We sell servo drives to machine builders, and they keep asking for a motor that comes with the drive. I need a 3 kW AC servo motor for machine axes, about 10,000 a year. It should give 14.3 N m at 2,000 rpm all day in 40 C air on the usual mounting plate, 43 N m in bursts, and run up to 3,000 rpm. Our drive works from 200 V mains. It gives the motor 119 V three-phase at 17.4 A when rated and 52 A at peak, and it does the braking, so no holding brake. We need absolute position at 17 bits a turn, with turns still counted while the power is off. The drive supplies 5 V and a 3.6 V backup cell, and talks RS-485.

It has to drop into existing machines. That means the 130 mm square flange, four 9 mm holes on a 145 mm circle for M8 screws with standard washers, put in from behind, a 110 h7 pilot 6 mm high, and a plain 24 h6 shaft ending 65 mm from the mounting face. Belts and couplings put 784 N sideways on the middle of the shaft end and 343 N along it, either way. Our cables fit a MIL-DTL-5015 22-22 four-pin power receptacle and a ten-pin JN2 encoder receptacle. Keep it within 230 mm behind the mounting face, with no connector further than 130 mm from the axis, and the other three sides no wider than the flange. One person has to lift it into place, so under 12.5 kg. IP67 with the plugs in, except where the shaft comes out. Service people must reach the encoder electronics and the power connector without opening the motor body.

A contract motor maker will build it. They have presses, machining, grinding, winding, potting, moulding and electronics assembly, and regular suppliers for castings, forgings, extrusions, sheet metal, sintered parts, rubber and coatings.

---

**What the shaft, the drive and the heat demand**

3,000 W at 2,000 rpm is 3,000 / 209.4 = 14.3 N m. The drive's currents then ask for at least 14.3 / 17.4 = 0.82 N m/A. Seventeen bits is 131,072 steps, or 0.16 arcmin each. The hard cases are full torque for hours in 40 C air, 43 N m in bursts, and 784 N on an overhung shaft.

**Getting 43 N m inside a 130 mm square**

1. *Direct drive with magnets on the rotor.* A 3:1 gearbox would cut the motor's torque to 4.8 N m. But the motor would turn at 9,000 rpm, and a few arcmin of backlash would lie between encoder and load. An ordinary 3 kW induction motor weighs over 20 kg against our 12.5.

2. *Stator 122 mm outside, 68 mm bore, 100 mm stack.* The mean shear at the bore is 14.3 / (2π × 0.034² × 0.1) = 20 kPa rated and 59 kPa at peak. Twelve teeth face ten poles, so the drive runs at 167 Hz at rated speed.

3. *One coil to a tooth.* Its turns stand only 5.9 mm past the iron. Overlapped coils would span 36 degrees, about 28 mm at mid-slot. Leaning at 45 degrees, their heads rise 14 mm before the crossing bundles are counted, so both ends add at least 16 mm and more copper.

4. *Separate teeth and yoke.* Winding inside a one-piece stator needs slots open wide enough for a needle. Here the teeth are one ring, joined by bridges about 0.5 mm thick. Wound bobbins slide on from outside, then the hot yoke closes round them. The teeth are 0.015 mm too long, so the yoke presses each with an estimated 2 kN against 0.6 kN of magnetic pull.

5. *Seventeen turns of 1.7 mm wire a coil, four coils a phase.* That is 68 turns and about 0.9 N m/A. A phase has 16.5 m of wire: 0.0172 × 16.5 / 2.27 = 0.125 ohm. Hot copper loss is about 3 × 17.4² × 0.18 = 163 W. At 3,000 rpm the back voltage is 0.9 × 314 / 3 = 94 V a phase, or 163 V between lines, below the 200 V supply.

6. *Two rows of ten magnets, offset by 3 degrees* against cogging. At 3,000 rpm a 24.4 g magnet pulls outward with 0.0244 × 0.031 × 314² = 75 N. A 0.25 mm glass band presses it in with about 760 N and leaves a 0.55 mm running gap. A key carries the core's torque: 43 / 0.017 = 2.5 kN at peak.

**Carrying the side load while everything grows hot**

7. *A 6206 bearing in front, a 6204 behind, 145 mm apart.* The load acts 44.5 mm ahead of the front one, which takes 784 × 189.5 / 145 = 1,025 N; the rear takes 241 N. With thrust and preload the front bearing's equivalent load is about 1.4 kN. Against a 19.5 kN rating that gives roughly 22,000 h at 2,000 rpm.

8. *Front fixed, rear floating.* Over 145 mm, aluminium outgrows steel by about 0.13 mm in 80 degrees. A retainer and circlip hold the front bearing both ways; the rear slides in a steel liner against a 90 N wave washer.

9. *Shaft of C45.* At 43 N m the 24 mm end sees 16 MPa in torsion, and bending peaks near 13 MPa. Even fourfold at a sharp groove, their combined 31 MPa stays below the 200 or so that C45 stands in fatigue. Stiffness and interfaces set its sizes.

**A body that clears the M8 screws**

10. *Extruded housing between two die-cast shields.* A cast tube with 1.5 degrees of draft would change by 3.7 mm a side over 142 mm. The extrusion keeps fins and corner channels straight. The channels let the screws in from behind, and in the flange they are cut deeper so that a 16 mm washer seats under a centred screw.

11. *Four M5 tie screws.* At 5 kN each and a friction of 0.15, the joint holds 4 × 5,000 × 0.15 × 0.069 = 207 N m. Heat adds about 3 kN a screw: 8,000 / 14.2 = 563 MPa, against 940 for grade 10.9.

12. *Stator shrunk in with 0.2 mm and potted.* At least 0.05 mm is left at 100 C, and about 0.02 at 120 C, good for some 280 N m. Filled epoxy carries the coils' heat to the wall.

**Seventeen bits beside a hot motor**

13. *Optical disc and photodiode array.* A resolver would like the heat better, but usually gives fewer bits and counts no turns unpowered. Here 1,024 lines divided by 128 make 17 bits. A small magnet is there for two latches to count turns on the backup cell; array and latches aren't in the model yet.

14. *No encoder bearing.* The disc rides on the motor shaft, which saves length. Its tracks are centred to 0.003 mm on the running shaft, worth 0.003 / 17.5 rad = 0.6 arcmin.

**Keeping water out and service easy**

15. O-rings close both housing spigots and the encoder housing, squeezed from 1.5 to 1.2 mm. Flat gaskets close the lid, the box and both receptacles, and metal rims on lid and box stop their squeeze at a fifth. The frame may pass 100 C, so O-rings and lip seal are FKM and gaskets HNBR. The encoder has its own cover, and the power box swings open on looped leads.

**Making 10,000 a year**

- Shields, encoder housing, lid, power box and encoder mount: die-cast A380, with draft and even walls; only seats, seal faces and holes are machined.
- Housing: extruded 6063-T6, sawn, bored, drilled.
- Tooth, yoke and rotor sheets: stamped from 0.5 mm M400-50A, 200 of each a motor, bonded by their varnish.
- Bobbins: moulded PPS-GF40. Coils: CNC-wound enamelled copper.
- Shaft: turned, seal track hardened, seats ground.
- Balance rings, liner and encoder hub: turned. Retainer: stamped S235.
- Connection and encoder boards: FR4. Lid and box gaskets: die-cut.
- Bought: bearings, magnets, seals, O-rings, receptacles, sockets, lamp, code disc, screws, resin.

**Leads and wires**

- Three 2.5 mm² FEP leads run from the connection board through a slot in the housing to the power pins. The earth lead has its own screw.
- Seven FEP wires join the encoder receptacle to a latching plug; the lamp's two wires plug in separately.

**Order of assembly**

1. Bond the stacks, fit the wound bobbins, shrink the yoke on, solder the connection board.
2. Press the dowel into the housing, heat it, slide the stator in, bring out the leads, pot.
3. Build the rotor: balance rings, key, core, magnets, bands. Magnetise and balance it, then press on the rear bearing.
4. Fit front bearing and retainer in the flange, press the shaft in, add circlip and oil seal.
5. Guide the rotor in with a fixture, fit the rear plate, tighten the tie screws crosswise. Print the hot-surface warning on the housing while its flat side is still free.
6. Fix the earth lug, solder the leads, close the power box.
7. Fit encoder mount, hub, disc and board; align, store the zero, screw on the cover, plug in the harness, close the lid.

**Check against the brief**

| Target | Verdict |
|---|---|
| 14.3 N m at 2,000 rpm, 119 V, 17.4 A | To be tested; estimate 15.3 N m after losses, 117 V |
| 43 N m at 52 A | To be tested; estimate 44 N m before about 0.5 of losses, a thin margin. Magnets lose about a tenth of their flux by 110 C, so both torques must first be worked out hot; if short, the stack must grow into the 22 mm free behind |
| 3,000 rpm on 200 V mains | Met at no load, 163 V back voltage, at most about 180 cold; under load to be tested |
| Continuous duty in 40 C air | To be tested; estimates are 123–140 C in the winding (class F), 95–120 C on the frame |
| 17 bits, turns counted unpowered, RS-485 | Missed as yet; disc, magnet and wires allow for all three, but the model has no circuit on the board. Still to be worked out are the reading of the array, the two latches on the backup cell, the controller and the RS-485 link in the drive's protocol |
| 784 N and 343 N | Met, shaft near 13 MPa in bending, front bearing roughly 22,000 h |
| Flange, pilot, shaft, M8 washers, receptacles | Met but for the washers: there is little over 8 mm of flat for their 8 mm radius, and a screw can sit 0.5 mm off centre, so the flange's channels must be cut 0.5 mm wider and deeper |
| 230 mm behind the face | Met, 208 |
| Connectors within 130 mm of the axis | Met, 116 |
| Other sides within the flange | Met, 130 |
| Under 12.5 kg | Met, 11 |
| IP67 except at the shaft | To be tested |
| Service access | Met; four screws free the encoder lid, and four the power box |

The frame is too hot to touch at full duty, at an estimated 95–120 C. So a yellow hot-surface sign, 50 mm wide, is printed on the housing's flat side ahead of the power box, in two-part ink that stands 150 C. The model doesn't draw the print. The manual that comes with each motor tells machine builders to keep hands off the frame without shutting the air off from its fins.

These weak spots stay open. Bearing grease is good for an estimated 25,000 h at 110 C, and less when hotter; the buyer must say what life is needed. The encoder board may reach 117 C, so its parts are of 125 C grades, and a heat run must confirm it. The encoder's reading gap may open from 1.25 to 1.9 mm, close to the array's limit of 2, so the encoder mount's posts must be 0.5 mm shorter, with shims under the board to set the gap on each motor. With one read head and no bearing of its own, the encoder can shift about 5 arcmin each way when a side load reverses, some 30 steps. A second read head opposite would cancel that; whether it's needed is a question to the buyer. The rear bearing may have 0.027 mm of play in its liner, and about 0.018 more when hot; half of that, times 172 / 145 for the disc's overhang, is 0.027 mm at a radius of 17.5.

design.py (build123d, millimetres) builds the pieces and their assembly, and ends with product, the parts list, where each made piece names the folder of its shop programs. Its other words: bodies: what moves as one, the first standing still; joins: how the copies of a body hold; joints: a tree, each at 0 in the pose drawn; cables: drawn only; order: each copy with the way it comes from, and how far; show: about six seconds of the product at work; stands: false if it is held, hung or bolted down; mounted: what a wall, door or bench holds; part_of: the larger machine; in_place: wound, tied or threaded where it sits; yearly: how many are made in a year; spec: the ratings, loads, sizes and flows of such a product; drives: what moves each axis; tools: tool points with their payload; tolerances: datums, sizes and fits that matter, by piece. Part 1 of 3:

FILE: design.py
"""AC servo motor, 3 kW at 2000 rpm, 130 mm flange: 12 teeth, 10 poles, 17-bit absolute encoder.

Sizes are in the motor's own frame: z along the shaft, 0 at the mounting face; x toward the receptacles; y up.
"""
import math
from collections import namedtuple
from functools import cache

from build123d import *


# ---- Stations along the axis
PILOT_H = 6
EAR_T = 12
FRONT_SEAM = -17
HOUSING_L = 142
REAR_SEAM = FRONT_SEAM - HOUSING_L
PLATE_T = 5
PAD_H = 6
PAD_FACE = REAR_SEAM - PLATE_T - PAD_H
CASE_L = 32
GASKET_T, GASKET_GAP = 1.5, 1.2  # 50 Shore A; free, and squeezed by a fifth
PANEL_GASKET_T, PANEL_GAP = 0.5, 0.4  # the same for the receptacles' own gaskets
STOP_RIM, GASKET_INSET = 1, 1.25  # a rim on the lid and on the power box seats on metal and sets that squeeze
LID_SEAT = PAD_FACE - CASE_L - GASKET_GAP
LID_T = 4.8

# ---- Mounting face: the 130 mm servo flange, 4 x M8 on a circle of 145, pilot 110 h7, shaft 24 h6
SQUARE = 130
HALF = SQUARE / 2
CORNER_D = 165
BOLT_CIRCLE, BOLT_HOLE = 145, 9
PILOT_D = 110
SHAFT_D, SHAFT_END = 24, 65

# ---- Finned outline of housing and rear plate
CHANNEL = 42.3  # from the axis to the walls of a corner channel
CHANNEL_FOOT = HALF * math.sqrt(2) - CHANNEL
EAR_RELIEF, EAR_BLEND = 1.3, 1.2  # in the flange the channel's floor lies further back, so that an ISO 7089 M8 washer seats, and its edges are round
GROOVE_FLOOR_R = 65.5
FIN_R, GROOVE_R, BLOCK_BEVEL = 0.6, 0.8, 2
SCREW_SIDE = [(17.3, 19.6), (21.6, 24.8), (26.8, 31)]  # grooves, from and to, across a face
FOUR_FINS = [(17.5, 20.5), (22.5, 26.7), (28.7, 33.2), (35.2, 40.3)]
TWO_FINS = [*SCREW_SIDE[:2], (26.8, 31.8)]
FACES = [([(28.2, 32.5)], [(28.2, 31)]), (FOUR_FINS, SCREW_SIDE), (TWO_FINS, SCREW_SIDE), (FOUR_FINS, SCREW_SIDE)]  # receptacle side, top, near, bottom
TIE_AT, TIE_HOLE, TIE_L = (59.3, 35.6), 5.8, 160

# ---- Castings, fits and seals
STOCK = 0.5
DRAFT_OUT, DRAFT_SIDE, DRAFT_IN = 1, 1.5, 3
LEAD_IN, CAST_R = 0.5, 0.6
SLIP, CASE_SLIP = 0.01, 0.04  # come off the spigots of the shields, and off the encoder housing's pilot
SPIGOT_L, SPIGOT_WALL, CASE_PILOT_L = 7, 3, 4.5
CORD, RING_DEPTH, RING_WIDTH, RING_LAND = 1.5, 1.2, 2.1, 1  # O-rings and their grooves
RAW_BORE, FRONT_BORE, STATOR_D, REAR_BORE = 119, 120, 122, 123
SHRINK = 0.2  # the stator is that much larger than its seat: it drops into a housing of 160 C, and at 100 C 0.05 or more is left, good for 700 N m
UNDERCUT, UNDERCUT_L = 0.3, 2
Tap = namedtuple("Tap", "d pitch thread drilled")
DRILL_POINT = 140
TIE_TAP = Tap(5, 0.8, 12.2, 13.6)
CASE_TAP = Tap(4, 0.7, 7, 8.2)
M3_TAP = Tap(3, 0.5, 5.5, 6.3)
M3_DEEP_TAP = Tap(3, 0.5, 7.3, 8.2)
M3_SHORT_TAP = Tap(3, 0.5, 5.2, 5.9)
RETAINER_TAP = Tap(3, 0.5, 8, 9)
EARTH_TAP = Tap(4, 0.7, 9.5, 11)  # through the wall, inside the power box's gasket
M3_CLEAR, M4_CLEAR, M3_RECESS = 3.4, 4.5, 6.4

# ---- Bearings and what holds them
Bearing = namedtuple("Bearing", "bore outside width shoulder land ball")
FRONT_BEARING = Bearing(30, 62, 16, 40.4, 52, 9.5)  # 6206-2RS C3, clamped
REAR_BEARING = Bearing(20, 47, 14, 28.6, 39, 7.9)  # 6204-2RS C3, floating
BEARING_TIGHT = 0.007  # the middle of k5
FRONT_BEARING_Z, REAR_BEARING_Z = -4, -150  # their front faces
FRONT_SHOULDER = FRONT_BEARING_Z - FRONT_BEARING.width
REAR_BEARING_END = REAR_BEARING_Z - REAR_BEARING.width
SEAL_D, SEAL_OD, SEAL_W = 28, 47, 7  # DIN 3760
RETAINER_D, RETAINER_BORE, RETAINER_T, RETAINER_CIRCLE, RETAINER_SCREW_L = 82, 55, 3, 71, 10
RETAINER_NIP = 0.2  # the front outer ring stands that far out of its seat, so that the retainer bears on it
SUNK_HEAD_D, SUNK_HEAD_H = 6.72, 1.86  # ISO 10642 M3
LINER_D, LINER_TIGHT = 51, 0.08  # a steel liner in the rear plate; 0.01 or more of its grip is left at 100 C
LINER_BORE = REAR_BEARING.outside + 0.008  # the middle of H6, in which the wave washer can slide the outer ring
SHAFT_CLIP_T, SHAFT_CLIP_GROOVE, SHAFT_CLIP_SLOT = 1.5, 28.6, 1.6  # DIN 471
WAVE_OD, WAVE_ID, WAVE_T, WAVE_H, WAVE_PRESS = 46.6, 39.2, 0.6, 2.2, 0.2

# ---- Front flange, inside
FRONT_HUB_R, FRONT_HUB_END, RETAINER_BOSS_R = 35, FRONT_SHOULDER + RETAINER_NIP, 3.4
WEB_BACK, RECESS_R = -4, (29, 50)
SEAL_STOP_R, RELIEF_R, RELIEF_Z = 21.5, 27.5, -2.5
RIBS, RIB_T = 8, 3.6
FACE_RIM, FACE_LAND_R, FACE_POCKET_SPAN, FACE_FLOOR = 2.8, 59.6, (10.5, 46.5), 4  # pockets in the mounting face
BOLT_BOSS_R, TIE_BOSS_R = 7.7, 4.6

# ---- Rear plate and encoder housing
REAR_HUB_R, REAR_HUB_H = 29.5, 10.5
REAR_POCKET_R, REAR_POCKET_Z, REAR_FLOOR_Z, REAR_HOLE_R = 34, -7, -1, 12
REAR_RIBS, REAR_RIB_START, REAR_RIB_H = 8, 22.5, 9.5
PIN_MARKS, PIN_MARK_D, PIN_MARK_DEPTH = [(32, 50), (53.5, 24)], 4.5, 0.5
CROSS_LONG, CROSS_SIDE, CROSS_EAR, CROSS_FOOT = 40.3, 28, 29.5, 32  # outline of the pad and of the encoder housing's flange
CASE_FLANGE_T = 4.5
CASE_R, CASE_RIB_W, CASE_RIB_R = 39.5, 11, 43
CASE_LEDGE, CASE_NECK, CASE_BLOCK = (32.3, 26.7), 38.3, (50.7, 14.2)
CASE_SCREW_AT = (25, 36)
CASE_BORE, CASE_ROOM_R, CASE_MOUTH_R, CASE_RIM_T = 73, 35.3, 32, 3
BLOCK_ROOM, BLOCK_ROOM_DEPTH, LID_BOSS_R = (44.5, 10.6), 24, 3
SIGNAL_Z, SIGNAL_PAD, SIGNAL_PAD_X, SIGNAL_PITCH, SIGNAL_HOLE = -188, 24.6, 52, 18, 12.6
SIGNAL_FLANGE, SIGNAL_FLANGE_T, SIGNAL_BARREL, SIGNAL_TIP = 23.6, 2.9, 13.6, 62
LID_SCREW_R, LID_BLOCK_SCREW = 37.2, 43.5
LID_SEAT_T, LID_EDGE_R = 2.2, 1
LID_WALL, LID_LIP_H, LID_LIP_T = 2.6, 2.8, 2
LID_GASKET_BORE = 68  # the gasket fills 83% of the channel between lip and rim

# ---- Power box and its receptacle, MIL-DTL-5015 shell 22, insert 22-22
BOX_Z, BOX_H = -128, 35.2
BOX_BASE, BOX_TOP, BOX_PITCH = (60, 56), (56.5, 54.5), (47, 44)
BOX_X = HALF + GASKET_GAP
BOX_RECESS, BOX_SCREW_L, BOX_BLEND = 2.7, 38, 1.2
BOX_WALL, BOX_ROOF, BOX_COLUMN_R, BOX_CORE_D, BOX_DRAFT = 3.2, 7.5, 3.9, 4.7, 1.8
POWER_D, POWER_BORE, POWER_TIP = 34.9, 31.2, 116
POWER_THREAD = 25.4 / 18  # 1 3/8-18 UNEF
POWER_PIN_D, POWER_PIN_PITCH = 3.6, 9.6
POWER_FLANGE, POWER_FLANGE_T, POWER_PITCH, POWER_CUP = 41.3, 3.2, 31.75, -9
POWER_CORNER = (POWER_FLANGE - POWER_PITCH) / 2
POWER_X = BOX_X + BOX_H - BOX_ROOF - PANEL_GAP
LEAD_SLOT_Z, LEAD_SLOT = -149.5, (7, 38)
EARTH_AT, EARTH_TURN = (-18, -115), 90  # y and z
LUG_HOLE, LUG_B, LUG_T, LUG_L, LUG_TUBE, LUG_INNER, LUG_BARREL = 4.3, 8, 1.6, 18, 4.2, 2.6, 7  # tube lug for 2.5 mm2 and M4
GROMMET_EDGE = LEAD_SLOT_Z + LEAD_SLOT[0] / 2 + 2

# ---- Stator
STACK_L, STACK_FRONT, LAMINATION = 100, -32, 0.5
STACK_MID, STACK_REAR = STACK_FRONT - STACK_L / 2, STACK_FRONT - STACK_L
LAYERS = round(STACK_L / LAMINATION)
TEETH, BORE_D, TOOTH_W = 12, 68, 10.5
BRIDGE, BRIDGE_SPAN, SHOE_R, SHOE_W = 0.5, 6, 36, 12.5  # a thin bridge, so many degrees long, closes each slot, so that the teeth stay one piece
YOKE_FLAT, TONGUE_H, TONGUE_W = 54.4, 1.2, 4.8  # each tooth ends in a tongue with flanks of 45 degrees, which wedges in a groove of the yoke
# The teeth are that much too long. The yoke goes on at 180 C, with 0.09 of play all round, and then presses each with 2 kN or more, against 0.6 kN of magnetic pull.
TOOTH_TIGHT = 0.015  # one ground carbide die cuts both, to 0.005
DOWEL_D, DOWEL_L, DOWEL_Z, NOTCH_W, NOTCH_DEPTH = 4, 8, -124, 4.3, 2  # a notch all along the yoke slides over the dowel, so that the leads lie under their slot
DOWEL_HOLE, DOWEL_REACH = DOWEL_D - 0.02, 1.7
BOBBIN_WALL, BOBBIN_CHEEK, BOBBIN_PLAY, BOBBIN_DRAFT = 1, 0.9, 0.1, 0.6
BOBBIN_END_PLAY, BOBBIN_END_WALL, BARREL_CORNER = 0.4, 1.9, 2
BOBBIN_FRONT, BOBBIN_REAR, CHEEK_W = 57, 59, (18.8, 24)  # from the middle of the stack; the board rests on the rear ends, 3.1 clear of the turns
BOBBIN_TOP = YOKE_FLAT - 2 * BOBBIN_PLAY
BARREL_R = TOOTH_W / 2 + BOBBIN_PLAY + BOBBIN_WALL
BARREL_END = STACK_L / 2 + BOBBIN_END_PLAY + BOBBIN_END_WALL
TAB_W, TAB_H, STUB_BAY = 6, 3.5, (8, 1.5)  # the tabs that centre the board, and the room for a lead's soldered end
COPPER_D, ENAMEL = 1.7, 0.03
WIRE_D, WIRE_PITCH, ROWS = COPPER_D + 2 * ENAMEL, 1.8, 9  # 9 turns below and 8 above: 68 turns a phase, 0.9 N m/A, and 44 N m at 52 A
LAYER_R = (BARREL_R + WIRE_D / 2, BARREL_R + WIRE_D / 2 + WIRE_PITCH)
ROW_R = [(SHOE_R + BOBBIN_TOP) / 2 + (k - (ROWS - 1) / 2) * WIRE_PITCH for k in range(ROWS)]
JOG_START, JOG_ANGLE, JOG_R, JOG_X = 51.8, 36, 2.5, 55.2  # each end of a coil steps out through a notch in the outer cheek
WIRE_NOTCH_W, WIRE_NOTCH_FLOOR = WIRE_D - 0.04, 51.4  # the notch grips the wire
BOARD_T = 1.6
LINK_Z, LINK_OD, LINK_ID, LINK_HOLE = STACK_MID - BOBBIN_REAR, 119.4, 74.4, 2.1
COIL_END = BOBBIN_REAR + BOARD_T + 1.2
LEAD_R, LEAD_ANGLES, LEAD_HOLE, LEAD_D = 53, {"V": -16, "U": -1, "W": 14}, 2.6, 2.5
LEAD_BEND = 3 * LEAD_D
LEAD_Z = LINK_Z - BOARD_T - LEAD_BEND  # where the leads pass the housing's wall
RESIN_FRONT, RESIN_REAR = STACK_MID + BOBBIN_FRONT, -145.3

# ---- Rotor
POLES, CORE_D, CORE_SEAT, CORE_TIGHT = 10, 57.2, 34, 0.04
MAGNET_T, MAGNET_EDGE, MAGNET_W, MAGNET_L, MAGNET_GLUE = 4.5, 3, 16.2, 49.5, 0.1  # toughened epoxy, with glass beads that keep its thickness
BAND_T = 0.25  # glass banding, which leaves a running gap of 0.55
SKEW = 3  # between the two rows: half a cogging period
NIB_W, NIB_H = 1.4, 0.8
KEY_W, KEY_H, KEY_L, KEY_SEAT, KEY_HUB = 10, 8, 80, 5, 3.3  # DIN 6885 A
KEYWAY_W = KEY_W - 0.03  # P9
POISE_D, POISE_R = 3.4, 21  # a hole opposite the keyway makes up for what the key leaves empty
BALANCE_D, BALANCE_T, BALANCE_WEB, BALANCE_RIM = 65, 7, 4, 2.5
BALANCE_BORE = CORE_SEAT - 0.04  # tighter than the core, as aluminium grows more when hot; the rings go on at 180 C
COLLAR_D, NECK_D = 38, 26
TAIL_D, TAIL_END, TAIL_TAPER, TAPER_L = 11, -177, 1 / 10, 10  # the encoder's hub sits on a taper
SEAL_LAND_END, SEAL_NOSE = 7.5, (25, 10.5)
TAIL_TAP = Tap(4, 0.7, 10, 12)
TAIL_CENTRE_D, TAIL_CENTRE_BORE, TAIL_CENTRE_L = 6.7, 4.3, 3.2  # DIN 332 D, M4

# ---- Encoder
MOUNT_D, MOUNT_T, MOUNT_HOLE_D = 64, 3, 22
MOUNT_SCREW_R, MOUNT_SCREW_ANGLES = 28.5, (0, 125, 240)  # uneven, so that each part fits one way only
POST_R, POST_ANGLES, POST_D = 25.5, (60, 180, 305), 6.6
TRACK_R, LAMP_ANGLE, LAMP_D, LAMP_PIN_PITCH, LAMP_PIN_L = 17.5, 90, 5.4, 2.54, 1.5
LAMP_SEAT, LAMP_BOSS_D, LAMP_BOSS_H, LAMP_SLOT_W, LAMP_SLOT_END = 4.5, 11, 7.5, 4.2, 28
CUP_D, CUP_H, CUP_FLOOR, CUP_HOLE = 7, 4, 1, 4  # keeps the lamp's can, which is one of its poles, off the mount
HUB_D, HUB_SLEEVE, HUB_WEB, HUB_FLANGE_D, HUB_FLANGE_T, HUB_PILOT_D, HUB_END = 16, 9, 4, 23, 2, 12, 11
HUB_RECESS, HUB_DRAW = 7.5, 0.8  # the screw draws the hub onto the taper, and the shaft's end stays clear
DISC_D, DISC_BORE, DISC_T = 39, 13, 1
DISC_Z = TAIL_END - HUB_WEB - HUB_FLANGE_T
COUNTER_D, COUNTER_T, GLUE_LINE = 16, 3, 0.03
READ_GAP, SENSOR_H = 1.25, 0.9  # the array reads from 1 to 2; the hub's draw, the bearings' preload and heat all open the gap
ENCODER_Z, ENCODER_D, ENCODER_HOLE, ENCODER_SCREW_HOLE = DISC_Z - DISC_T - READ_GAP - SENSOR_H, 59, 18, 4
POST_H = PAD_FACE - ENCODER_Z
SOCKET_X, SOCKET_WAYS, SOCKET_PITCH, SOCKET_T, SOCKET_ENDS, SOCKET_H, PLUG_H = 21, 7, 2, 4, 6.1, 5.6, 7.6  # Harwin Datamate L-Tek, single row
LAMP_SOCKET_R, LAMP_WAYS, LAMP_WIRE_D = 24.5, 2, 0.8
SIGNAL_PIN_PITCH, SIGNAL_TAIL, SIGNAL_WIRE_D = 2.2, -9, 0.9

# ---- Screws: head diameter, head height, key, and the captive washers' diameter and thickness
Cap = namedtuple("Cap", "d pitch head high key washer_d washer_t spring_t")
M5, M4, M3 = Cap(5, 0.8, 8.5, 5, 4, 9.2, 1, 1.2), Cap(4, 0.7, 7, 4, 3, 7.8, 0.7, 0.9), Cap(3, 0.5, 5.5, 3, 2.5, 7, 0.5, 0.7)
SHORT_SCREW_L, CASE_SCREW_L, EARTH_SCREW_L = 8, 12, 8


UP, DOWN = (0, 0, 1), (0, 0, -1)


def turn(point, angle):
    c, s = math.cos(math.radians(angle)), math.sin(math.radians(angle))
    return (point[0] * c - point[1] * s, point[0] * s + point[1] * c, *point[2:])


def four(x, y):
    return [(x, y), (-x, y), (-x, -y), (x, -y)]


def lean(height, angle):
    return height * math.tan(math.radians(angle))


def outline(corners, plane=Plane.XY):
    """A sketch through corners (x, y) or (x, y, radius)."""
    with BuildSketch(plane) as sketch:
        with BuildLine():
            FilletPolyline([c[:2] for c in corners], radius=[c[2] if len(c) > 2 else 0 for c in corners], close=True)
        make_face()
    return sketch.sketch


def section(corners):
    """Half a section through the axis, from corners (r, z)."""
    return outline(corners, Plane.XZ)


def ring(r0, r1, z0, z1):
    return section([(r0, z0), (r1, z0), (r1, z1), (r0, z1)])


def drafted(sketch, height, angle, way=UP):
    """The sketch extruded along way, its sides leaning in by the draft angle."""
    solids = []
    for face in sketch.faces():
        prism, foot = Solid.extrude(face, Vector(way) * height), Plane(face.center(), z_dir=way)
        solids.append(prism.draft([f for f in prism.faces() if abs(f.normal_at().dot(foot.z_dir)) < 0.5], foot, angle))
    return solids


def inside_corners(part, z=None):
    """The hollow edges of a casting, or those of them that lie at the height z."""
    sides = {}
    for face in part.faces():
        for edge in face.edges():
            sides.setdefault(edge, []).append(face.normal_at(edge @ 0.5))
    hollow = ShapeList(edge for edge, normals in sides.items() if normals[0].cross(normals[-1]).dot(edge % 0.5) < -0.3)
    return hollow if z is None else hollow.filter_by_position(Axis.Z, z - 0.01, z + 0.01)


@cache
def tapped(tap):
    """What drill and tap take out, from z = 0 down."""
    r, core = tap.d / 2, (tap.d - tap.pitch) / 2
    with BuildPart() as hole:
        revolve(section([(0, 0), (r, 0), (r, -tap.thread), (core, -tap.thread), (core, -tap.drilled), (0, -tap.drilled - lean(core, 90 - DRILL_POINT / 2))]), Axis.Z)
    return hole.part


@cache
def core_pin(drill, depth):
    """The tapered lead that is cast for a drilled hole, from z = 0 down."""
    r = (drill - STOCK) / 2
    with BuildPart() as pin:
        revolve(section([(0, 0), (r, 0), (r - lean(depth, 2), -depth), (0, -depth)]), Axis.Z)
    return pin.part


def straights(corners):
    """What stays straight of a wire through corners (place, radius of the bend there)."""
    ways = [(b - a).normalized() for (a, _), (b, _) in zip(corners, corners[1:])]
    reach = [0, *(lean(r, u.get_angle(v) / 2) for (_, r), u, v in zip(corners[1:], ways, ways[1:])), 0]
    return [(corners[k][0] + way * reach[k], corners[k + 1][0] - way * reach[k + 1]) for k, way in enumerate(ways)]


def bent_wire(corners, d):
    runs = straights(corners)
    with BuildPart() as wire:
        with BuildLine() as path:
            for (start, end), (following, _) in zip(runs, runs[1:]):
                Line(start, end)
                TangentArc(end, following, tangent=end - start)
            Line(*runs[-1])
        with BuildSketch(Plane(runs[0][0], z_dir=runs[0][1] - runs[0][0])):
            Circle(d / 2)
        sweep(path=path.wire())
    return wire.part


def from_behind(z):
    return Location((0, 0, z), (180, 0, 0))


def behind(spots, z):
    """Places on a face that looks to the rear."""
    return [Pos(x, y) * from_behind(z) for x, y in spots]


def beside(x, z):
    """A face on the receptacle side: its x runs along the shaft, its z outward."""
    return Plane((x, 0, z), x_dir=DOWN, z_dir=(1, 0, 0))


def spigot(d, z, way, length=SPIGOT_L):
    """The turned outline of a spigot from its end to its root at z; it points along way."""
    r, end = d / 2, z + way * length
    return [(r - LEAD_IN, end), (r, end - way * LEAD_IN), (r, z)]


def ring_groove(d, z, way):
    """An O-ring's groove in that spigot: floor, mouth, and its two flanks."""
    return d / 2 - RING_DEPTH, d / 2, z + way * RING_LAND, z + way * (RING_LAND + RING_WIDTH)


TIES = [turn(TIE_AT, 90 * k) for k in range(4)]
BOLTS = [turn((BOLT_CIRCLE / 2, 0), 45 + 90 * k) for k in range(4)]
RETAINER_SCREWS = [turn((RETAINER_CIRCLE / 2, 0), 180 / RIBS + 90 * k) for k in range(4)]
CASE_SCREWS = four(*CASE_SCREW_AT)
LID_SCREWS = [(LID_BLOCK_SCREW, 0), *(turn((LID_SCREW_R, 0), a) for a in (90, 180, 270))]
MOUNT_SCREWS = [turn((MOUNT_SCREW_R, 0), a) for a in MOUNT_SCREW_ANGLES]
POSTS = [turn((POST_R, 0), a) for a in POST_ANGLES]
BOX_SCREWS = four(BOX_PITCH[0] / 2, BOX_PITCH[1] / 2)
POWER_SCREWS = four(POWER_PITCH / 2, POWER_PITCH / 2)
PIN_D, PIN_C, PIN_B, PIN_A = POWER_PINS = four(POWER_PIN_PITCH / 2, POWER_PIN_PITCH / 2)
SIGNAL_SCREWS = four(SIGNAL_PITCH / 2, SIGNAL_PITCH / 2)
SIGNAL_PINS = [(row * SIGNAL_PIN_PITCH, (k - (n - 1) / 2) * SIGNAL_PIN_PITCH) for row, n in ((1, 3), (0, 4), (-1, 3)) for k in range(n)]
TOOTH_ANGLES = [360 / TEETH * k for k in range(TEETH)]
COIL_STARTS = [turn((JOG_X, LAYER_R[0]), a) for a in TOOTH_ANGLES]
COIL_FINISHES = [turn((JOG_X, -LAYER_R[1]), a) for a in TOOTH_ANGLES]
LEAD_PADS = {phase: turn((LEAD_R, 0), a) for phase, a in LEAD_ANGLES.items()}
LAMP_AT = turn((TRACK_R, 0), LAMP_ANGLE)
LAMP_SOCKET_AT = turn((LAMP_SOCKET_R, 0), LAMP_ANGLE)


def finned_corners():
    """Four faces with their grooves, each followed by a corner channel; a tie screw runs in the block before it."""
    floor = lambda s: (math.sqrt(GROOVE_FLOOR_R**2 - s**2), s, GROOVE_R)
    corners = []
    for k, (before, after) in enumerate(FACES):
        face = [(HALF, -CHANNEL, FIN_R)]
        for a, b in [*((-b, -a) for a, b in reversed(before)), *after]:
            face += [(HALF, a, FIN_R), floor(a), floor(b), (HALF, b, FIN_R)]
        edge = face.pop()[1]
        face += [(HALF - BLOCK_BEVEL, edge, FIN_R), (HALF, edge + BLOCK_BEVEL, FIN_R)]
        face += [(HALF, CHANNEL, FIN_R), (CHANNEL_FOOT, CHANNEL, GROOVE_R), (CHANNEL, CHANNEL_FOOT, GROOVE_R)]
        corners += [turn(c, 90 * k) for c in face]
    return corners


def cross_outline(z):
    """The pad on the rear plate, and the encoder housing's flange on it."""
    rib = CASE_RIB_W / 2
    quarter = [(CROSS_LONG, CROSS_SIDE, 1.5), (CROSS_FOOT, CROSS_SIDE, 1), (CROSS_EAR, CROSS_SIDE + CROSS_FOOT - CROSS_EAR, 1), (CROSS_EAR, CROSS_LONG, 3.5), (rib, CROSS_LONG, 1), (rib, CASE_RIB_R, 1.5)]
    half = [*quarter, *((-x, y, r) for x, y, r in reversed(quarter)), (-CROSS_LONG, rib, 1), (-CASE_RIB_R, rib, 1.5)]
    return outline([*half, *((x, -y, r) for x, y, r in reversed(half))], Plane.XY.offset(z))


def case_outline(z, less=0.0):
    """The encoder housing's barrel with its three screw ribs and the receptacle's block, drawn in by less."""
    half = [(0, CASE_LEDGE[1] - less), (CASE_LEDGE[0] - less, CASE_LEDGE[1] - less, 2.2 - less), (CASE_NECK - less, CASE_BLOCK[1] - less, 1 + less), (CASE_BLOCK[0] - less, CASE_BLOCK[1] - less, 2.2 - less)]
    block = outline([*((x, -y, *r) for x, y, *r in half), *reversed(half)])
    with BuildSketch(Plane.XY.offset(z)) as sketch:
        Circle(CASE_R - less)
        add(block)
        RectangleRounded(CASE_RIB_W - 2 * less, 2 * (CASE_RIB_R - less), 2.2 - less)
        RectangleRounded(2 * (CASE_RIB_R - less), CASE_RIB_W - 2 * less, 2.2 - less)
        fillet(sketch.vertices().filter_by(lambda v: abs(math.hypot(v.X, v.Y) - CASE_R + less) < 0.01), CAST_R + less)
    return sketch.sketch


def block_room(z):
    """The hollow behind the receptacle; a rib stays for the lid's screw."""
    half = [(CASE_MOUTH_R - 6, BLOCK_ROOM[1]), (*BLOCK_ROOM, 2), (BLOCK_ROOM[0], LID_BOSS_R, 2), (LID_BLOCK_SCREW - LID_BOSS_R, LID_BOSS_R, 1.5)]
    return outline([*half, *((x, -y, *r) for x, y, *r in reversed(half))], Plane.XY.offset(z))


CASE_TAPER = lean(CASE_L - CASE_FLANGE_T, DRAFT_SIDE)


# ================================================================ Front flange
FLANGE_SPIGOT = [*spigot(FRONT_BORE - SLIP, FRONT_SEAM, -1), (CORNER_D / 2, FRONT_SEAM)]
FLANGE_RING_GROOVE = ring_groove(FRONT_BORE, FRONT_SEAM, -1)
FLANGE_BORE = [(RETAINER_D / 2, FRONT_HUB_END), (FRONT_BEARING.outside / 2 + LEAD_IN, FRONT_HUB_END), (FRONT_BEARING.outside / 2, FRONT_HUB_END + LEAD_IN), (FRONT_BEARING.outside / 2, FRONT_BEARING_Z),
               (RELIEF_R, FRONT_BEARING_Z), (RELIEF_R, RELIEF_Z), (SEAL_STOP_R, RELIEF_Z), (SEAL_STOP_R, STOCK + 1)]
FLANGE_PILOT = [(PILOT_D / 2 - LEAD_IN, PILOT_H), (PILOT_D / 2, PILOT_H - LEAD_IN), (PILOT_D / 2, 0), (CORNER_D / 2 + 1, 0)]
FLANGE_SEAL_BORE = [(SEAL_OD / 2 + LEAD_IN, PILOT_H), (SEAL_OD / 2, PILOT_H - 3 * LEAD_IN), (SEAL_OD / 2, PILOT_H - SEAL_W), (SEAL_STOP_R - 1, PILOT_H - SEAL_W)]


@cache
def face_pockets():
    """Two pockets beside a bolt keep the rim's walls even; they are shallower under the ear."""
    (start, end), rib = FACE_POCKET_SPAN, RIB_T / math.sqrt(2)
    beside_rib = [(start + rib, start), (HALF - FACE_RIM, start), (HALF - FACE_RIM, end), (end + rib, end)]
    blanks = [outline(beside_rib), outline([(y, x) for x, y in reversed(beside_rib)])]
    with BuildSketch(Plane.XY.offset(STOCK)) as sketch:
        add(blanks)
        Circle(FACE_LAND_R, mode=Mode.SUBTRACT)
        for spot, r in ((BOLTS[0], BOLT_BOSS_R), (TIE_AT, TIE_BOSS_R)):
            with Locations(spot):
                Circle(r, mode=Mode.SUBTRACT)
        fillet(sketch.vertices(), 1.2)
    with BuildSketch(Plane.XY.offset(FRONT_SEAM)) as ear:
        with Locations((CHANNEL - FACE_FLOOR, CHANNEL - FACE_FLOOR)):
            Rectangle(HALF, HALF, align=(Align.MIN, Align.MIN))
    with BuildPart() as pockets:
        add(drafted(sketch.sketch, STOCK - FRONT_SEAM - FACE_FLOOR, 2, DOWN))
        add(drafted(ear.sketch, FACE_FLOOR - EAR_T - FRONT_SEAM, DRAFT_IN), mode=Mode.SUBTRACT)
    return pockets.part


@cache
def flange_casting():
    seam, end, wall = FRONT_SEAM - STOCK, FRONT_SEAM - SPIGOT_L, FRONT_BORE / 2 - SPIGOT_WALL
    spigot_r, pilot_r, bore_r, seal_r = FRONT_BORE / 2 + STOCK, PILOT_D / 2 + STOCK, FRONT_BEARING.outside / 2 - STOCK, SEAL_OD / 2 - STOCK
    hub, foot = FRONT_HUB_END - STOCK, CHANNEL_FOOT - EAR_RELIEF * math.sqrt(2)
    channel = outline([(CHANNEL, foot, 3), (foot, CHANNEL, 3), (CORNER_D / 2, CHANNEL), (CHANNEL, CORNER_D / 2)], Plane.XY.offset(seam))
    with BuildPart() as flange:
        with BuildSketch(Plane.XY.offset(STOCK), mode=Mode.PRIVATE) as square:
            Rectangle(SQUARE, SQUARE)
            Circle(CORNER_D / 2, mode=Mode.INTERSECT)
        add(drafted(square.sketch, STOCK - seam, DRAFT_OUT, DOWN))
        with PolarLocations(0, 4):
            add(drafted(channel, -EAR_T - seam, DRAFT_SIDE), mode=Mode.SUBTRACT)
        fillet(flange.edges().filter_by(lambda e: seam + 1 < e.center().Z < -EAR_T - 1 and max(abs(e.center().X), abs(e.center().Y)) > HALF - 1), EAR_BLEND)
        with PolarLocations(0, 4):
            add(face_pockets(), mode=Mode.SUBTRACT)
        with Locations(*((x, y, STOCK) for x, y in BOLTS)):
            add(core_pin(BOLT_HOLE, EAR_T + STOCK), mode=Mode.SUBTRACT)
        with Locations(*behind(TIES, seam)):
            add(core_pin(TIE_TAP.d - TIE_TAP.pitch, 2 * TIE_TAP.d), mode=Mode.SUBTRACT)
        revolve(section([(0, STOCK), (pilot_r + 0.2, STOCK), (pilot_r, PILOT_H), (0, PILOT_H)]), Axis.Z)
        revolve(section([(0, seam), (spigot_r + 0.2, seam), (spigot_r, end), (wall - 5, end), (wall - 5, hub), (0, hub)]), Axis.Z)
        # a recess in the pilot and a ribbed pocket behind leave an even web
        revolve(section([(RECESS_R[0], PILOT_H), (RECESS_R[0] + 0.5, STOCK, 2), (RECESS_R[1] - 0.5, STOCK, 2), (RECESS_R[1], PILOT_H)]), Axis.Z, mode=Mode.SUBTRACT)
        revolve(section([(FRONT_HUB_R - 0.2, end), (FRONT_HUB_R + 1, WEB_BACK, 2), (wall - 0.6, WEB_BACK, 2), (wall, end)]), Axis.Z, mode=Mode.SUBTRACT)
        with BuildSketch(Plane.XY.offset(WEB_BACK + 1), mode=Mode.PRIVATE) as ribs:
            with PolarLocations((FRONT_HUB_R + wall) / 2, RIBS, 180 / RIBS):
                Rectangle(wall - FRONT_HUB_R + 3, RIB_T)
        add(drafted(ribs.sketch, WEB_BACK - FRONT_SEAM, 2, DOWN))
        with BuildSketch(Plane.XY.offset(hub), mode=Mode.PRIVATE) as bosses:  # for the retainer's screws
            with Locations(*RETAINER_SCREWS):
                Circle(RETAINER_BOSS_R)
        add(drafted(bosses.sketch, WEB_BACK + 1 - hub, -2))
        with Locations(*behind(RETAINER_SCREWS, hub)):
            add(core_pin(RETAINER_TAP.d - RETAINER_TAP.pitch, RETAINER_TAP.d), mode=Mode.SUBTRACT)
        revolve(section([(0, hub), (bore_r, hub), (bore_r - 0.5, FRONT_BEARING_Z - STOCK, 1), (RELIEF_R - STOCK, FRONT_BEARING_Z - STOCK), (RELIEF_R - STOCK - 0.2, RELIEF_Z - STOCK),
                         (SEAL_STOP_R - STOCK, RELIEF_Z - STOCK), (SEAL_STOP_R - STOCK - 0.2, STOCK), (seal_r - 0.3, STOCK, 0.8), (seal_r, PILOT_H), (0, PILOT_H)]), Axis.Z, mode=Mode.SUBTRACT)
        fillet(inside_corners(flange.part), CAST_R)
    return flange.part


def make_front_flange():
    """Die-cast drive-end shield; the origin is the middle of the mounting face."""
    behind_all = FRONT_SEAM - SPIGOT_L
    with BuildPart() as flange:
        add(flange_casting())
        revolve(section([*FLANGE_SPIGOT, (CORNER_D / 2, behind_all)]), Axis.Z, mode=Mode.SUBTRACT)
        revolve(ring(*FLANGE_RING_GROOVE), Axis.Z, mode=Mode.SUBTRACT)
        revolve(section([(0, behind_all), (FLANGE_BORE[0][0], behind_all), *FLANGE_BORE, (0, FLANGE_BORE[-1][1])]), Axis.Z, mode=Mode.SUBTRACT)
        revolve(section([*FLANGE_PILOT, (FLANGE_PILOT[-1][0], PILOT_H)]), Axis.Z, mode=Mode.SUBTRACT)
        revolve(section([*FLANGE_SEAL_BORE, (FLANGE_SEAL_BORE[-1][0], PILOT_H)]), Axis.Z, mode=Mode.SUBTRACT)
        with Locations(*BOLTS):
            Hole(BOLT_HOLE / 2)
        with Locations(*behind(TIES, FRONT_SEAM)):
            add(tapped(TIE_TAP), mode=Mode.SUBTRACT)
        with Locations(*behind(RETAINER_SCREWS, FRONT_HUB_END)):
            add(tapped(RETAINER_TAP), mode=Mode.SUBTRACT)
    return flange.part


def make_bearing_retainer():
    """Clamps the front bearing's outer ring against its shoulder with about 4 kN; the origin is on the face that bears."""
    with BuildPart() as retainer:
        revolve(ring(RETAINER_BORE / 2, RETAINER_D / 2, 0, RETAINER_T), Axis.Z)
        with Locations(*((x, -y, RETAINER_T) for x, y in RETAINER_SCREWS)):
            CounterSinkHole(M3_CLEAR / 2, SUNK_HEAD_D / 2, counter_sink_angle=90)
    return retainer.part


# ================================================================ Housing
STATOR_STOP = STACK_FRONT - FRONT_SEAM
HOUSING_BORE = [(REAR_BORE / 2 + 0.4, -HOUSING_L), (REAR_BORE / 2, -HOUSING_L + 0.8), (REAR_BORE / 2, STATOR_STOP - STACK_L - 3), (STATOR_D / 2, STATOR_STOP - STACK_L - 1),
                (STATOR_D / 2, STATOR_STOP - UNDERCUT_L), (STATOR_D / 2 + UNDERCUT, STATOR_STOP - UNDERCUT_L / 2), (STATOR_D / 2 + UNDERCUT, STATOR_STOP), (FRONT_BORE / 2, STATOR_STOP),
                (FRONT_BORE / 2, -0.8), (FRONT_BORE / 2 + 0.4, 0)]


def make_housing():
    """A length of finned extrusion; the origin is the middle of its front end."""
    with BuildPart() as housing:
        extrude(outline(finned_corners()), HOUSING_L, dir=DOWN)
        revolve(section([(0, -HOUSING_L), *HOUSING_BORE, (0, 0)]), Axis.Z, mode=Mode.SUBTRACT)
        with Locations(*TIES):
            Hole(TIE_HOLE / 2)
        with BuildSketch(beside(HALF, LEAD_SLOT_Z - FRONT_SEAM)):
            SlotOverall(*LEAD_SLOT[::-1], rotation=90)
        extrude(amount=-HALF / 4, mode=Mode.SUBTRACT)
        with Locations(beside(HALF, BOX_Z - FRONT_SEAM)):
            with Locations(*BOX_SCREWS):
                add(tapped(M3_SHORT_TAP), mode=Mode.SUBTRACT)
            with Locations((BOX_Z - EARTH_AT[1], EARTH_AT[0])):
                add(tapped(EARTH_TAP), mode=Mode.SUBTRACT)
            with Locations((BOX_Z - DOWEL_Z, 0)):
                Hole(DOWEL_HOLE / 2, DOWEL_L)
    return housing.part


# ================================================================ Rear plate
PAD_Z = PAD_FACE - REAR_SEAM
WAVE_SEAT = REAR_BEARING_END - WAVE_H - REAR_SEAM
PLATE_SPIGOT = [(REAR_BORE / 2 - SPIGOT_WALL - 1, SPIGOT_L), *spigot(REAR_BORE - SLIP, 0, 1), (CORNER_D / 2, 0)]
PLATE_RING_GROOVE = ring_groove(REAR_BORE, 0, 1)
PLATE_BORE = [(LINER_D / 2 + LEAD_IN, REAR_HUB_H), (LINER_D / 2, REAR_HUB_H - LEAD_IN), (LINER_D / 2, WAVE_SEAT), (REAR_HOLE_R, WAVE_SEAT)]
PLATE_PILOT = [*spigot(CASE_BORE - CASE_SLIP, PAD_Z, -1, CASE_PILOT_L), (RECESS_R[1] + 2, PAD_Z)]
PLATE_PILOT_GROOVE = ring_groove(CASE_BORE, PAD_Z, -1)
PLATE_SEAT = [(MOUNT_D / 2 + LEAD_IN, PAD_Z - CASE_PILOT_L), (MOUNT_D / 2, PAD_Z - CASE_PILOT_L + LEAD_IN), (MOUNT_D / 2, PAD_Z), (REAR_HOLE_R, PAD_Z)]


@cache
def plate_casting():
    spigot_r, wall, pad, end = REAR_BORE / 2 + STOCK, REAR_BORE / 2 - SPIGOT_WALL, PAD_Z - STOCK, PAD_Z - CASE_PILOT_L
    bore_r, pilot_r, seat_r = LINER_D / 2 - STOCK, CASE_BORE / 2 + STOCK, MOUNT_D / 2 - STOCK
    with BuildPart() as pocket:  # it follows the pad's outline; ribs tie the hub to the rim, and three bosses take the encoder's screws
        with BuildSketch(Plane.XY.offset(REAR_FLOOR_Z), mode=Mode.PRIVATE) as bays:
            RectangleRounded(2 * (CROSS_LONG - RIB_T), 2 * (CROSS_SIDE - RIB_T), 3)
            RectangleRounded(2 * (CASE_SCREW_AT[0] - CASE_TAP.d - 1), 2 * (CROSS_LONG - RIB_T), 3)
            RectangleRounded(2 * (CROSS_EAR - RIB_T), 2 * (CASE_SCREW_AT[1] - CASE_TAP.d - 1), 3)
            Circle(REAR_POCKET_R)
        add(drafted(bays.sketch, REAR_FLOOR_Z - REAR_POCKET_Z, DRAFT_IN, DOWN))
        revolve(section([(0, REAR_FLOOR_Z), (wall - 0.5, REAR_FLOOR_Z, 1.5), (wall, REAR_HUB_H), (0, REAR_HUB_H)]), Axis.Z)
        revolve(section([(0, REAR_HUB_H), (REAR_HUB_R, REAR_HUB_H), (REAR_HUB_R + 0.7, REAR_POCKET_Z), (0, REAR_POCKET_Z)]), Axis.Z, mode=Mode.SUBTRACT)
        fillet(pocket.edges().group_by(Axis.Z)[0], CAST_R)
        with BuildSketch(Plane.XY.offset(REAR_POCKET_Z - 1), mode=Mode.PRIVATE) as ribs:
            with PolarLocations((REAR_HUB_R + wall) / 2, REAR_RIBS, REAR_RIB_START):
                Rectangle(wall - REAR_HUB_R + 4, RIB_T)
            with Locations(*MOUNT_SCREWS):
                Circle(POST_D / 2)
        add(drafted(ribs.sketch, REAR_RIB_H, DRAFT_IN), mode=Mode.SUBTRACT)
    with BuildPart() as plate:
        add(drafted(outline(finned_corners(), Plane.XY.offset(STOCK)), PLATE_T + STOCK, DRAFT_SIDE, DOWN))
        add(drafted(cross_outline(-PLATE_T), PAD_H + STOCK, DRAFT_SIDE, DOWN))
        fillet(inside_corners(plate.part, -PLATE_T), CAST_R)
        revolve(section([(seat_r - 0.2, pad), (seat_r, end), (pilot_r, end), (pilot_r + 0.2, pad)]), Axis.Z)
        revolve(section([(0, STOCK), (spigot_r + 0.2, STOCK), (spigot_r, SPIGOT_L + STOCK), (REAR_POCKET_R, SPIGOT_L + STOCK), (REAR_POCKET_R, REAR_HUB_H), (0, REAR_HUB_H)]), Axis.Z)
        add(pocket.part, mode=Mode.SUBTRACT)
        revolve(section([(0, REAR_HUB_H), (bore_r, REAR_HUB_H), (bore_r - 0.5, WAVE_SEAT + STOCK, 1), (REAR_HOLE_R + 0.3, WAVE_SEAT + STOCK), (REAR_HOLE_R, pad), (0, pad)]), Axis.Z, mode=Mode.SUBTRACT)
        with BuildSketch(Plane.XY.offset(-PLATE_T), mode=Mode.PRIVATE) as marks:  # where the ejector pins push
            with Locations(*(spot for mark in PIN_MARKS for spot in four(*mark))):
                Circle(PIN_MARK_D / 2)
        add(drafted(marks.sketch, PIN_MARK_DEPTH, 15), mode=Mode.SUBTRACT)
        with Locations(*behind(CASE_SCREWS, pad)):
            add(core_pin(CASE_TAP.d - CASE_TAP.pitch, CASE_TAP.thread), mode=Mode.SUBTRACT)
    return plate.part


def make_rear_plate():
    """Die-cast rear shield; the origin is the middle of the face that meets the housing."""
    with BuildPart() as plate:
        add(plate_casting())
        revolve(section([*PLATE_SPIGOT, (CORNER_D / 2, REAR_HUB_H), (PLATE_SPIGOT[0][0], REAR_HUB_H)]), Axis.Z, mode=Mode.SUBTRACT)
        revolve(ring(*PLATE_RING_GROOVE), Axis.Z, mode=Mode.SUBTRACT)
        revolve(section([*PLATE_BORE, (REAR_HOLE_R, REAR_HUB_H)]), Axis.Z, mode=Mode.SUBTRACT)
        revolve(section([*PLATE_PILOT, (PLATE_PILOT[-1][0], PLATE_PILOT[0][1])]), Axis.Z, mode=Mode.SUBTRACT)
        revolve(ring(*PLATE_PILOT_GROOVE), Axis.Z, mode=Mode.SUBTRACT)
        revolve(section([*PLATE_SEAT, (REAR_HOLE_R, PLATE_SEAT[0][1])]), Axis.Z, mode=Mode.SUBTRACT)
        with Locations(*TIES):
            Hole(TIE_HOLE / 2)
        with Locations(*behind(CASE_SCREWS, PAD_Z)):
            add(tapped(CASE_TAP), mode=Mode.SUBTRACT)
        with Locations(*behind(MOUNT_SCREWS, PAD_Z)):
            add(tapped(M3_DEEP_TAP), mode=Mode.SUBTRACT)
    return plate.part


LINER_L = REAR_HUB_H - WAVE_SEAT


def make_bearing_liner():
    """The rear bearing floats in it. It is bored after it is pressed in, and opens less than half as much as bare aluminium when hot."""
    with BuildPart() as liner:
        revolve(ring(LINER_BORE / 2, (LINER_D + LINER_TIGHT) / 2, 0, LINER_L), Axis.Z)
        chamfer(liner.edges().filter_by(GeomType.CIRCLE), LEAD_IN)
    return liner.part


# ================================================================ Encoder housing and lid
CASE_SEAT = [(CASE_BORE / 2 + 0.4, 0), (CASE_BORE / 2, -0.8), (CASE_BORE / 2, -CASE_PILOT_L - STOCK), (CASE_ROOM_R - 1, -CASE_PILOT_L - STOCK)]


@cache
def case_room():
    rim, seat_r = CASE_RIM_T - CASE_L, CASE_BORE / 2 - STOCK
    with BuildPart() as room:
        revolve(section([(0, 0), (seat_r, 0), (seat_r - 0.2, -CASE_PILOT_L), (CASE_ROOM_R, -CASE_PILOT_L), (CASE_ROOM_R - 1.3, rim, 1.5), (0, rim)]), Axis.Z)
    return room.part


@cache
def signal_hole():
    with BuildSketch(beside(SIGNAL_PAD_X, SIGNAL_Z - PAD_FACE)) as hole:
        Circle(SIGNAL_HOLE / 2)
    return drafted(hole.sketch, SIGNAL_PAD_X - CASE_ROOM_R - 2, DRAFT_SIDE, (-1, 0, 0))[0]


@cache
def case_casting():
    with BuildPart() as case:
        add(drafted(cross_outline(-CASE_FLANGE_T), CASE_FLANGE_T, DRAFT_SIDE))
        add(drafted(case_outline(-CASE_FLANGE_T), CASE_L - CASE_FLANGE_T, DRAFT_SIDE, DOWN))
        with BuildSketch(beside(SIGNAL_PAD_X - 4, SIGNAL_Z - PAD_FACE), mode=Mode.PRIVATE) as pad:
            RectangleRounded(SIGNAL_PAD + 0.4, SIGNAL_PAD + 0.4, 3.5)
        add(drafted(pad.sketch, 4, DRAFT_IN, (1, 0, 0)))
        add(case_room(), mode=Mode.SUBTRACT)
        with Locations((0, 0, CASE_RIM_T / 2 - CASE_L)):
            Cone(CASE_MOUTH_R, CASE_MOUTH_R - 0.2, CASE_RIM_T, mode=Mode.SUBTRACT)
        add(drafted(block_room(-CASE_L), BLOCK_ROOM_DEPTH, 2), mode=Mode.SUBTRACT)
        fillet(inside_corners(case.part, BLOCK_ROOM_DEPTH - CASE_L), CAST_R)
        add(signal_hole(), mode=Mode.SUBTRACT)
    return case.part


def make_encoder_housing():
    """The origin is the middle of the face that lies on the rear plate's pad."""
    with BuildPart() as case:
        add(case_casting())
        revolve(section([*CASE_SEAT, (CASE_SEAT[-1][0], 0)]), Axis.Z, mode=Mode.SUBTRACT)
        with Locations(*CASE_SCREWS):
            Hole(M4_CLEAR / 2, CASE_FLANGE_T + 1)
        with Locations(*behind(LID_SCREWS, -CASE_L)):
            add(tapped(M3_TAP), mode=Mode.SUBTRACT)
        with Locations(beside(SIGNAL_PAD_X, SIGNAL_Z - PAD_FACE)):
            with Locations(*SIGNAL_SCREWS):
                add(tapped(M3_TAP), mode=Mode.SUBTRACT)
    return case.part


def make_encoder_lid():
    """The origin is the middle of the face that lies on the gasket."""
    lip = CASE_MOUTH_R - 0.3
    with BuildPart() as lid:
        add(drafted(case_outline(0, CASE_TAPER), LID_T, 2, DOWN))
        fillet(lid.faces().sort_by(Axis.Z)[0].edges(), LID_EDGE_R)
        extrude(case_outline(0, CASE_TAPER) - case_outline(0, CASE_TAPER + STOP_RIM), GASKET_GAP, dir=UP)
        revolve(section([(0, -1), (lip + 1, -1), (lip + 1, 0), (lip, 0, 0.5), (lip - 0.1, LID_LIP_H - LEAD_IN), (lip - LEAD_IN, LID_LIP_H), (0, LID_LIP_H)]), Axis.Z)
        revolve(section([(0, LID_LIP_H), (lip - LID_LIP_T, LID_LIP_H), (lip - LID_LIP_T - 0.4, LID_WALL - LID_T, 1.5), (0, LID_WALL - LID_T)]), Axis.Z, mode=Mode.SUBTRACT)
        with BuildSketch(Plane.XY.offset(-LID_T), mode=Mode.PRIVATE) as recesses:  # the screws' recesses open to the rim
            for x, y in LID_SCREWS:
                with Locations(Location((x, y), math.degrees(math.atan2(y, x))) * Pos(M3_RECESS, 0)):
                    SlotCenterToCenter(2 * M3_RECESS, M3_RECESS + 0.2)
        add(drafted(recesses.sketch, LID_T - LID_SEAT_T, DRAFT_IN + 2), mode=Mode.SUBTRACT)
        with Locations(*((x, y, -LID_SEAT_T / 2) for x, y in LID_SCREWS)):
            Cone(M3_CLEAR / 2 + 0.15, M3_CLEAR / 2, LID_SEAT_T, mode=Mode.SUBTRACT)
    return lid.part


def lid_gasket_outline():
    edge, room = case_outline(0, CASE_TAPER + GASKET_INSET), block_room(0)
    with BuildSketch() as sketch:
        add(edge)
        Circle(LID_GASKET_BORE / 2, mode=Mode.SUBTRACT)
        add(room, mode=Mode.SUBTRACT)
        with Locations(*LID_SCREWS):
            Circle(M3_CLEAR / 2, mode=Mode.SUBTRACT)
    return sketch.sketch


def make_lid_gasket():
    with BuildPart() as gasket:
        extrude(lid_gasket_outline(), GASKET_T, dir=UP)
    return gasket.part


# ================================================================ Power box
def box_room(column):
    """The inside of the power box at its foot: a column stands in each corner."""
    x, y = BOX_BASE[0] / 2 - BOX_WALL, BOX_BASE[1] / 2 - BOX_WALL
    u, v = BOX_PITCH[0] / 2 - column, BOX_PITCH[1] / 2 - column
    quarter = [(x, v, 2), (u, v, column), (u, y, 2)]
    half = [*quarter, *((-a, b, r) for a, b, r in reversed(quarter))]
    return outline([*half, *((a, -b, r) for a, b, r in reversed(half))])

def box_foot(less=0.0):
    with BuildSketch() as sketch:
        RectangleRounded(BOX_BASE[0] - 2 * less, BOX_BASE[1] - 2 * less, 3.5 - less)
    return sketch.sketch


@cache
def box_casting():
    foot, rim = box_foot(), box_foot() - box_foot(STOP_RIM)
    with BuildPart() as box:
        with BuildSketch():
            add(foot)
        with BuildSketch(Plane.XY.offset(BOX_H)):
            RectangleRounded(*BOX_TOP, 2.5)
        loft(ruled=True)
        fillet(box.faces().sort_by(Axis.Z)[-1].edges(), BOX_BLEND)
        add(drafted(box_room(BOX_COLUMN_R), BOX_H - BOX_ROOF, BOX_DRAFT), mode=Mode.SUBTRACT)
        fillet(inside_corners(box.part), CAST_R)
        extrude(rim, GASKET_GAP, dir=DOWN)
        with Locations((0, 0, BOX_H - BOX_ROOF / 2)):
            Cone(POWER_D / 2 + 0.2, POWER_D / 2 + 0.55, BOX_ROOF, mode=Mode.SUBTRACT)
        with Locations(*((x, y, BOX_H - BOX_RECESS / 2) for x, y in BOX_SCREWS)):
            Cone(M3_RECESS / 2 - 0.15, M3_RECESS / 2 + 0.1, BOX_RECESS, mode=Mode.SUBTRACT)
        with Locations(*((x, y, (BOX_H - BOX_RECESS) / 2) for x, y in BOX_SCREWS)):
            Cone(BOX_CORE_D / 2, M3_CLEAR / 2, BOX_H - BOX_RECESS, mode=Mode.SUBTRACT)
    return box.part


def make_power_box():
    """The origin is the middle of its foot; the receptacle comes through the roof from inside."""
    with BuildPart() as box:
        add(box_casting())
        with Locations(*behind(POWER_SCREWS, BOX_H - BOX_ROOF)):
            add(tapped(M3_SHORT_TAP), mode=Mode.SUBTRACT)
    return box.part


def box_gasket_outline():
    """It also spans the lead slot, as the grommet of the three leads; a window bares the earth lug and the dowel."""
    edge, room = box_foot(GASKET_INSET), box_room(BOX_COLUMN_R + 0.5)
    with BuildSketch() as window:
        add(room)
        with Locations((BOX_Z - GROMMET_EDGE, 0)):
            Rectangle(*BOX_BASE, align=(Align.MIN, Align.CENTER), mode=Mode.SUBTRACT)
        fillet(window.vertices().group_by(Axis.X)[-1], 2)
    with BuildSketch() as sketch:
        add(edge)
        add(window.sketch, mode=Mode.SUBTRACT)
        with Locations(*BOX_SCREWS):
            Circle(M3_CLEAR / 2, mode=Mode.SUBTRACT)
        with Locations(*((BOX_Z - LEAD_Z, y) for _, y in LEAD_PADS.values())):
            Circle(LEAD_D / 2 + 0.25, mode=Mode.SUBTRACT)
    return sketch.sketch


def make_box_gasket():
    with BuildPart() as gasket:
        extrude(box_gasket_outline(), GASKET_T, dir=UP)
    return gasket.part


# ================================================================ Stator
def tongue(more=0.0):
    """Half the end of a tooth, from its tip to its shoulder."""
    return [(YOKE_FLAT + TONGUE_H + more, TONGUE_W / 2 - TONGUE_H), (YOKE_FLAT + more, TONGUE_W / 2)]


def both_sides(half):
    return [*((x, -y, *r) for x, y, *r in reversed(half)), *half]


def tooth_corners():
    """The outside of the tooth ring: teeth with shoes, joined by bridges."""
    half, (tip, root), bridge = TOOTH_W / 2, tongue(TOOTH_TIGHT), turn((BORE_D / 2 + BRIDGE, 0), 180 / TEETH - BRIDGE_SPAN / 2)
    flank = [(*tip, 0.5), (*root, 0.3), (root[0], half, 0.4), (SHOE_R, half), (SHOE_R, SHOE_W / 2, 0.3), (*bridge, 0.3)]
    return [turn(c, a) for a in TOOTH_ANGLES for c in both_sides(flank)]


def yoke_corners():
    """The inside of the yoke: twelve flats, each with a groove for a tooth's tongue."""
    floor, mouth = tongue()
    flat = [*both_sides([(*floor, 0.3), (*mouth, 0.5)]), (YOKE_FLAT, lean(YOKE_FLAT, 180 / TEETH), 3)]
    return [turn(c, a) for a in TOOTH_ANGLES for c in flat]


def make_stator_tooth_lamination():
    with BuildPart() as sheet:
        extrude(outline(tooth_corners()), LAMINATION, dir=UP)
        Hole(BORE_D / 2)
    return sheet.part


def make_stator_yoke_lamination():
    with BuildPart() as sheet:
        with BuildSketch():
            Circle((STATOR_D + SHRINK) / 2)
            with Locations((STATOR_D / 2, 0)):
                RectangleRounded(2 * NOTCH_DEPTH, NOTCH_W, 0.3, mode=Mode.SUBTRACT)
        extrude(amount=LAMINATION)
        extrude(outline(yoke_corners()), LAMINATION, dir=UP, mode=Mode.SUBTRACT)
    return sheet.part


def cheek(face, way, width):
    """A bobbin's cheek, which thins toward its edges; it grows from its face along way."""
    thick = BOBBIN_CHEEK + 0.05
    edge = face + way * (thick - lean(width / 2, BOBBIN_DRAFT))
    return outline([(face, -width / 2), (edge, -width / 2), (face + way * thick, 0), (edge, width / 2), (face, width / 2)], Plane.XY.offset(BOBBIN_FRONT))


def round_barrel(more=0.0):
    """The outline of a bobbin's barrel at its foot, or of what is wound on it."""
    with BuildSketch(Plane.YZ.offset(SHOE_R)) as sketch:
        RectangleRounded(2 * (BARREL_R + more), 2 * (BARREL_END + more), BARREL_CORNER + more)
    return sketch.sketch


@cache
def bobbin_body():
    ramp = lambda z, less: outline(both_sides([*((x - less, y) for x, y in tongue()), (BOBBIN_TOP - BOBBIN_CHEEK / 2 - less, TONGUE_W / 2)]), Plane.XY.offset(z))
    with BuildPart() as body:
        extrude(round_barrel(), BOBBIN_TOP - SHOE_R)
        extrude(cheek(SHOE_R, 1, CHEEK_W[0]), 2 * BOBBIN_FRONT, dir=DOWN)
        extrude(cheek(BOBBIN_TOP, -1, CHEEK_W[1]), BOBBIN_FRONT + BOBBIN_REAR, dir=DOWN)
        fillet(body.edges().filter_by(Axis.X).filter_by(lambda e: abs(e.center().Z) > BARREL_END + 1 and abs(e.center().Y) > BARREL_R), 1.5)
        extrude(cheek(SHOE_R, 1, TAB_W), BOBBIN_FRONT + BOBBIN_REAR + TAB_H, dir=DOWN)
        with Locations(Location((SHOE_R + BOBBIN_CHEEK, 0, -BOBBIN_REAR - TAB_H), (0, 45, 0))):  # the tab's lead-in
            Box(LEAD_IN, 2 * TAB_W, LEAD_IN, mode=Mode.SUBTRACT)
        with BuildPart(mode=Mode.PRIVATE) as guide:  # a ramp leads the yoke's groove onto the tooth's tongue
            loft([ramp(STACK_L / 2 + 2 * BOBBIN_END_PLAY, BOBBIN_PLAY / 2), ramp(BOBBIN_FRONT - 1, TONGUE_H)], ruled=True)
            split(bisect_by=Plane.YZ.offset(BOBBIN_TOP))
        add(guide.part)
    return body.part


@cache
def wire_notches():
    """In the rear end of the outer cheek: two that hold the coil's ends, and the bay for a lead's stub."""
    with BuildPart() as notches:
        with BuildSketch(Plane.YZ.offset(SHOE_R)):
            with Locations((LAYER_R[0], -BOBBIN_REAR), (-LAYER_R[1], -BOBBIN_REAR)):
                SlotOverall(2 * (BOBBIN_REAR - WIRE_NOTCH_FLOOR), WIRE_NOTCH_W, rotation=90)
            with Locations((LEAD_PADS["U"][1], -BOBBIN_REAR)):
                RectangleRounded(STUB_BAY[0], 2 * STUB_BAY[1], 1)
        extrude(amount=BOBBIN_TOP - SHOE_R)
        extrude(cheek(BOBBIN_TOP, -1, CHEEK_W[1]), BOBBIN_FRONT + BOBBIN_REAR, dir=DOWN, mode=Mode.INTERSECT)
    return notches.part


def make_bobbin():
    """It slides over a tooth along x; the origin is on the motor's axis, in the middle of the stack."""
    height = BOBBIN_TOP - SHOE_R
    with BuildPart() as bobbin:
        add(bobbin_body())
        add(wire_notches(), mode=Mode.SUBTRACT)
        with BuildSketch(Plane.YZ.offset(SHOE_R), mode=Mode.PRIVATE) as passage:
            Rectangle(TOOTH_W + 2 * (BOBBIN_PLAY + lean(height, BOBBIN_DRAFT)), STACK_L + 2 * (BOBBIN_END_PLAY + lean(height, BOBBIN_DRAFT)))
        add(drafted(passage.sketch, height, BOBBIN_DRAFT, (1, 0, 0)), mode=Mode.SUBTRACT)
    return bobbin.part


def coil_tail(y):
    """An end of the coil, from the slot through its notch to the board."""
    out = JOG_START + (JOG_X - ROW_R[-1]) / lean(1, JOG_ANGLE)
    return [(Vector(ROW_R[-1], y, -JOG_START), JOG_R), (Vector(JOG_X, y, -out), JOG_R), (Vector(JOG_X, y, -COIL_END), 0)]


def coil_corners():
    """The wire's corners in the order of winding. It runs forward on the +y side, and back on the other."""
    low, high = LAYER_R
    runs = [(ROW_R[k], side * low) for k in reversed(range(ROWS)) for side in (1, -1)]
    runs += [(ROW_R[k + (side < 0)], side * high) for k in range(ROWS - 1) for side in (1, -1)]
    corners = coil_tail(low)[::-1]
    for one, other in zip(runs, runs[1:]):
        z = math.copysign(BARREL_END - BARREL_R + abs(other[1]), one[1])
        corners += [(Vector(x, y, z), BARREL_CORNER - BARREL_R + abs(y)) for x, y in (one, other)]
    return corners + coil_tail(-high)
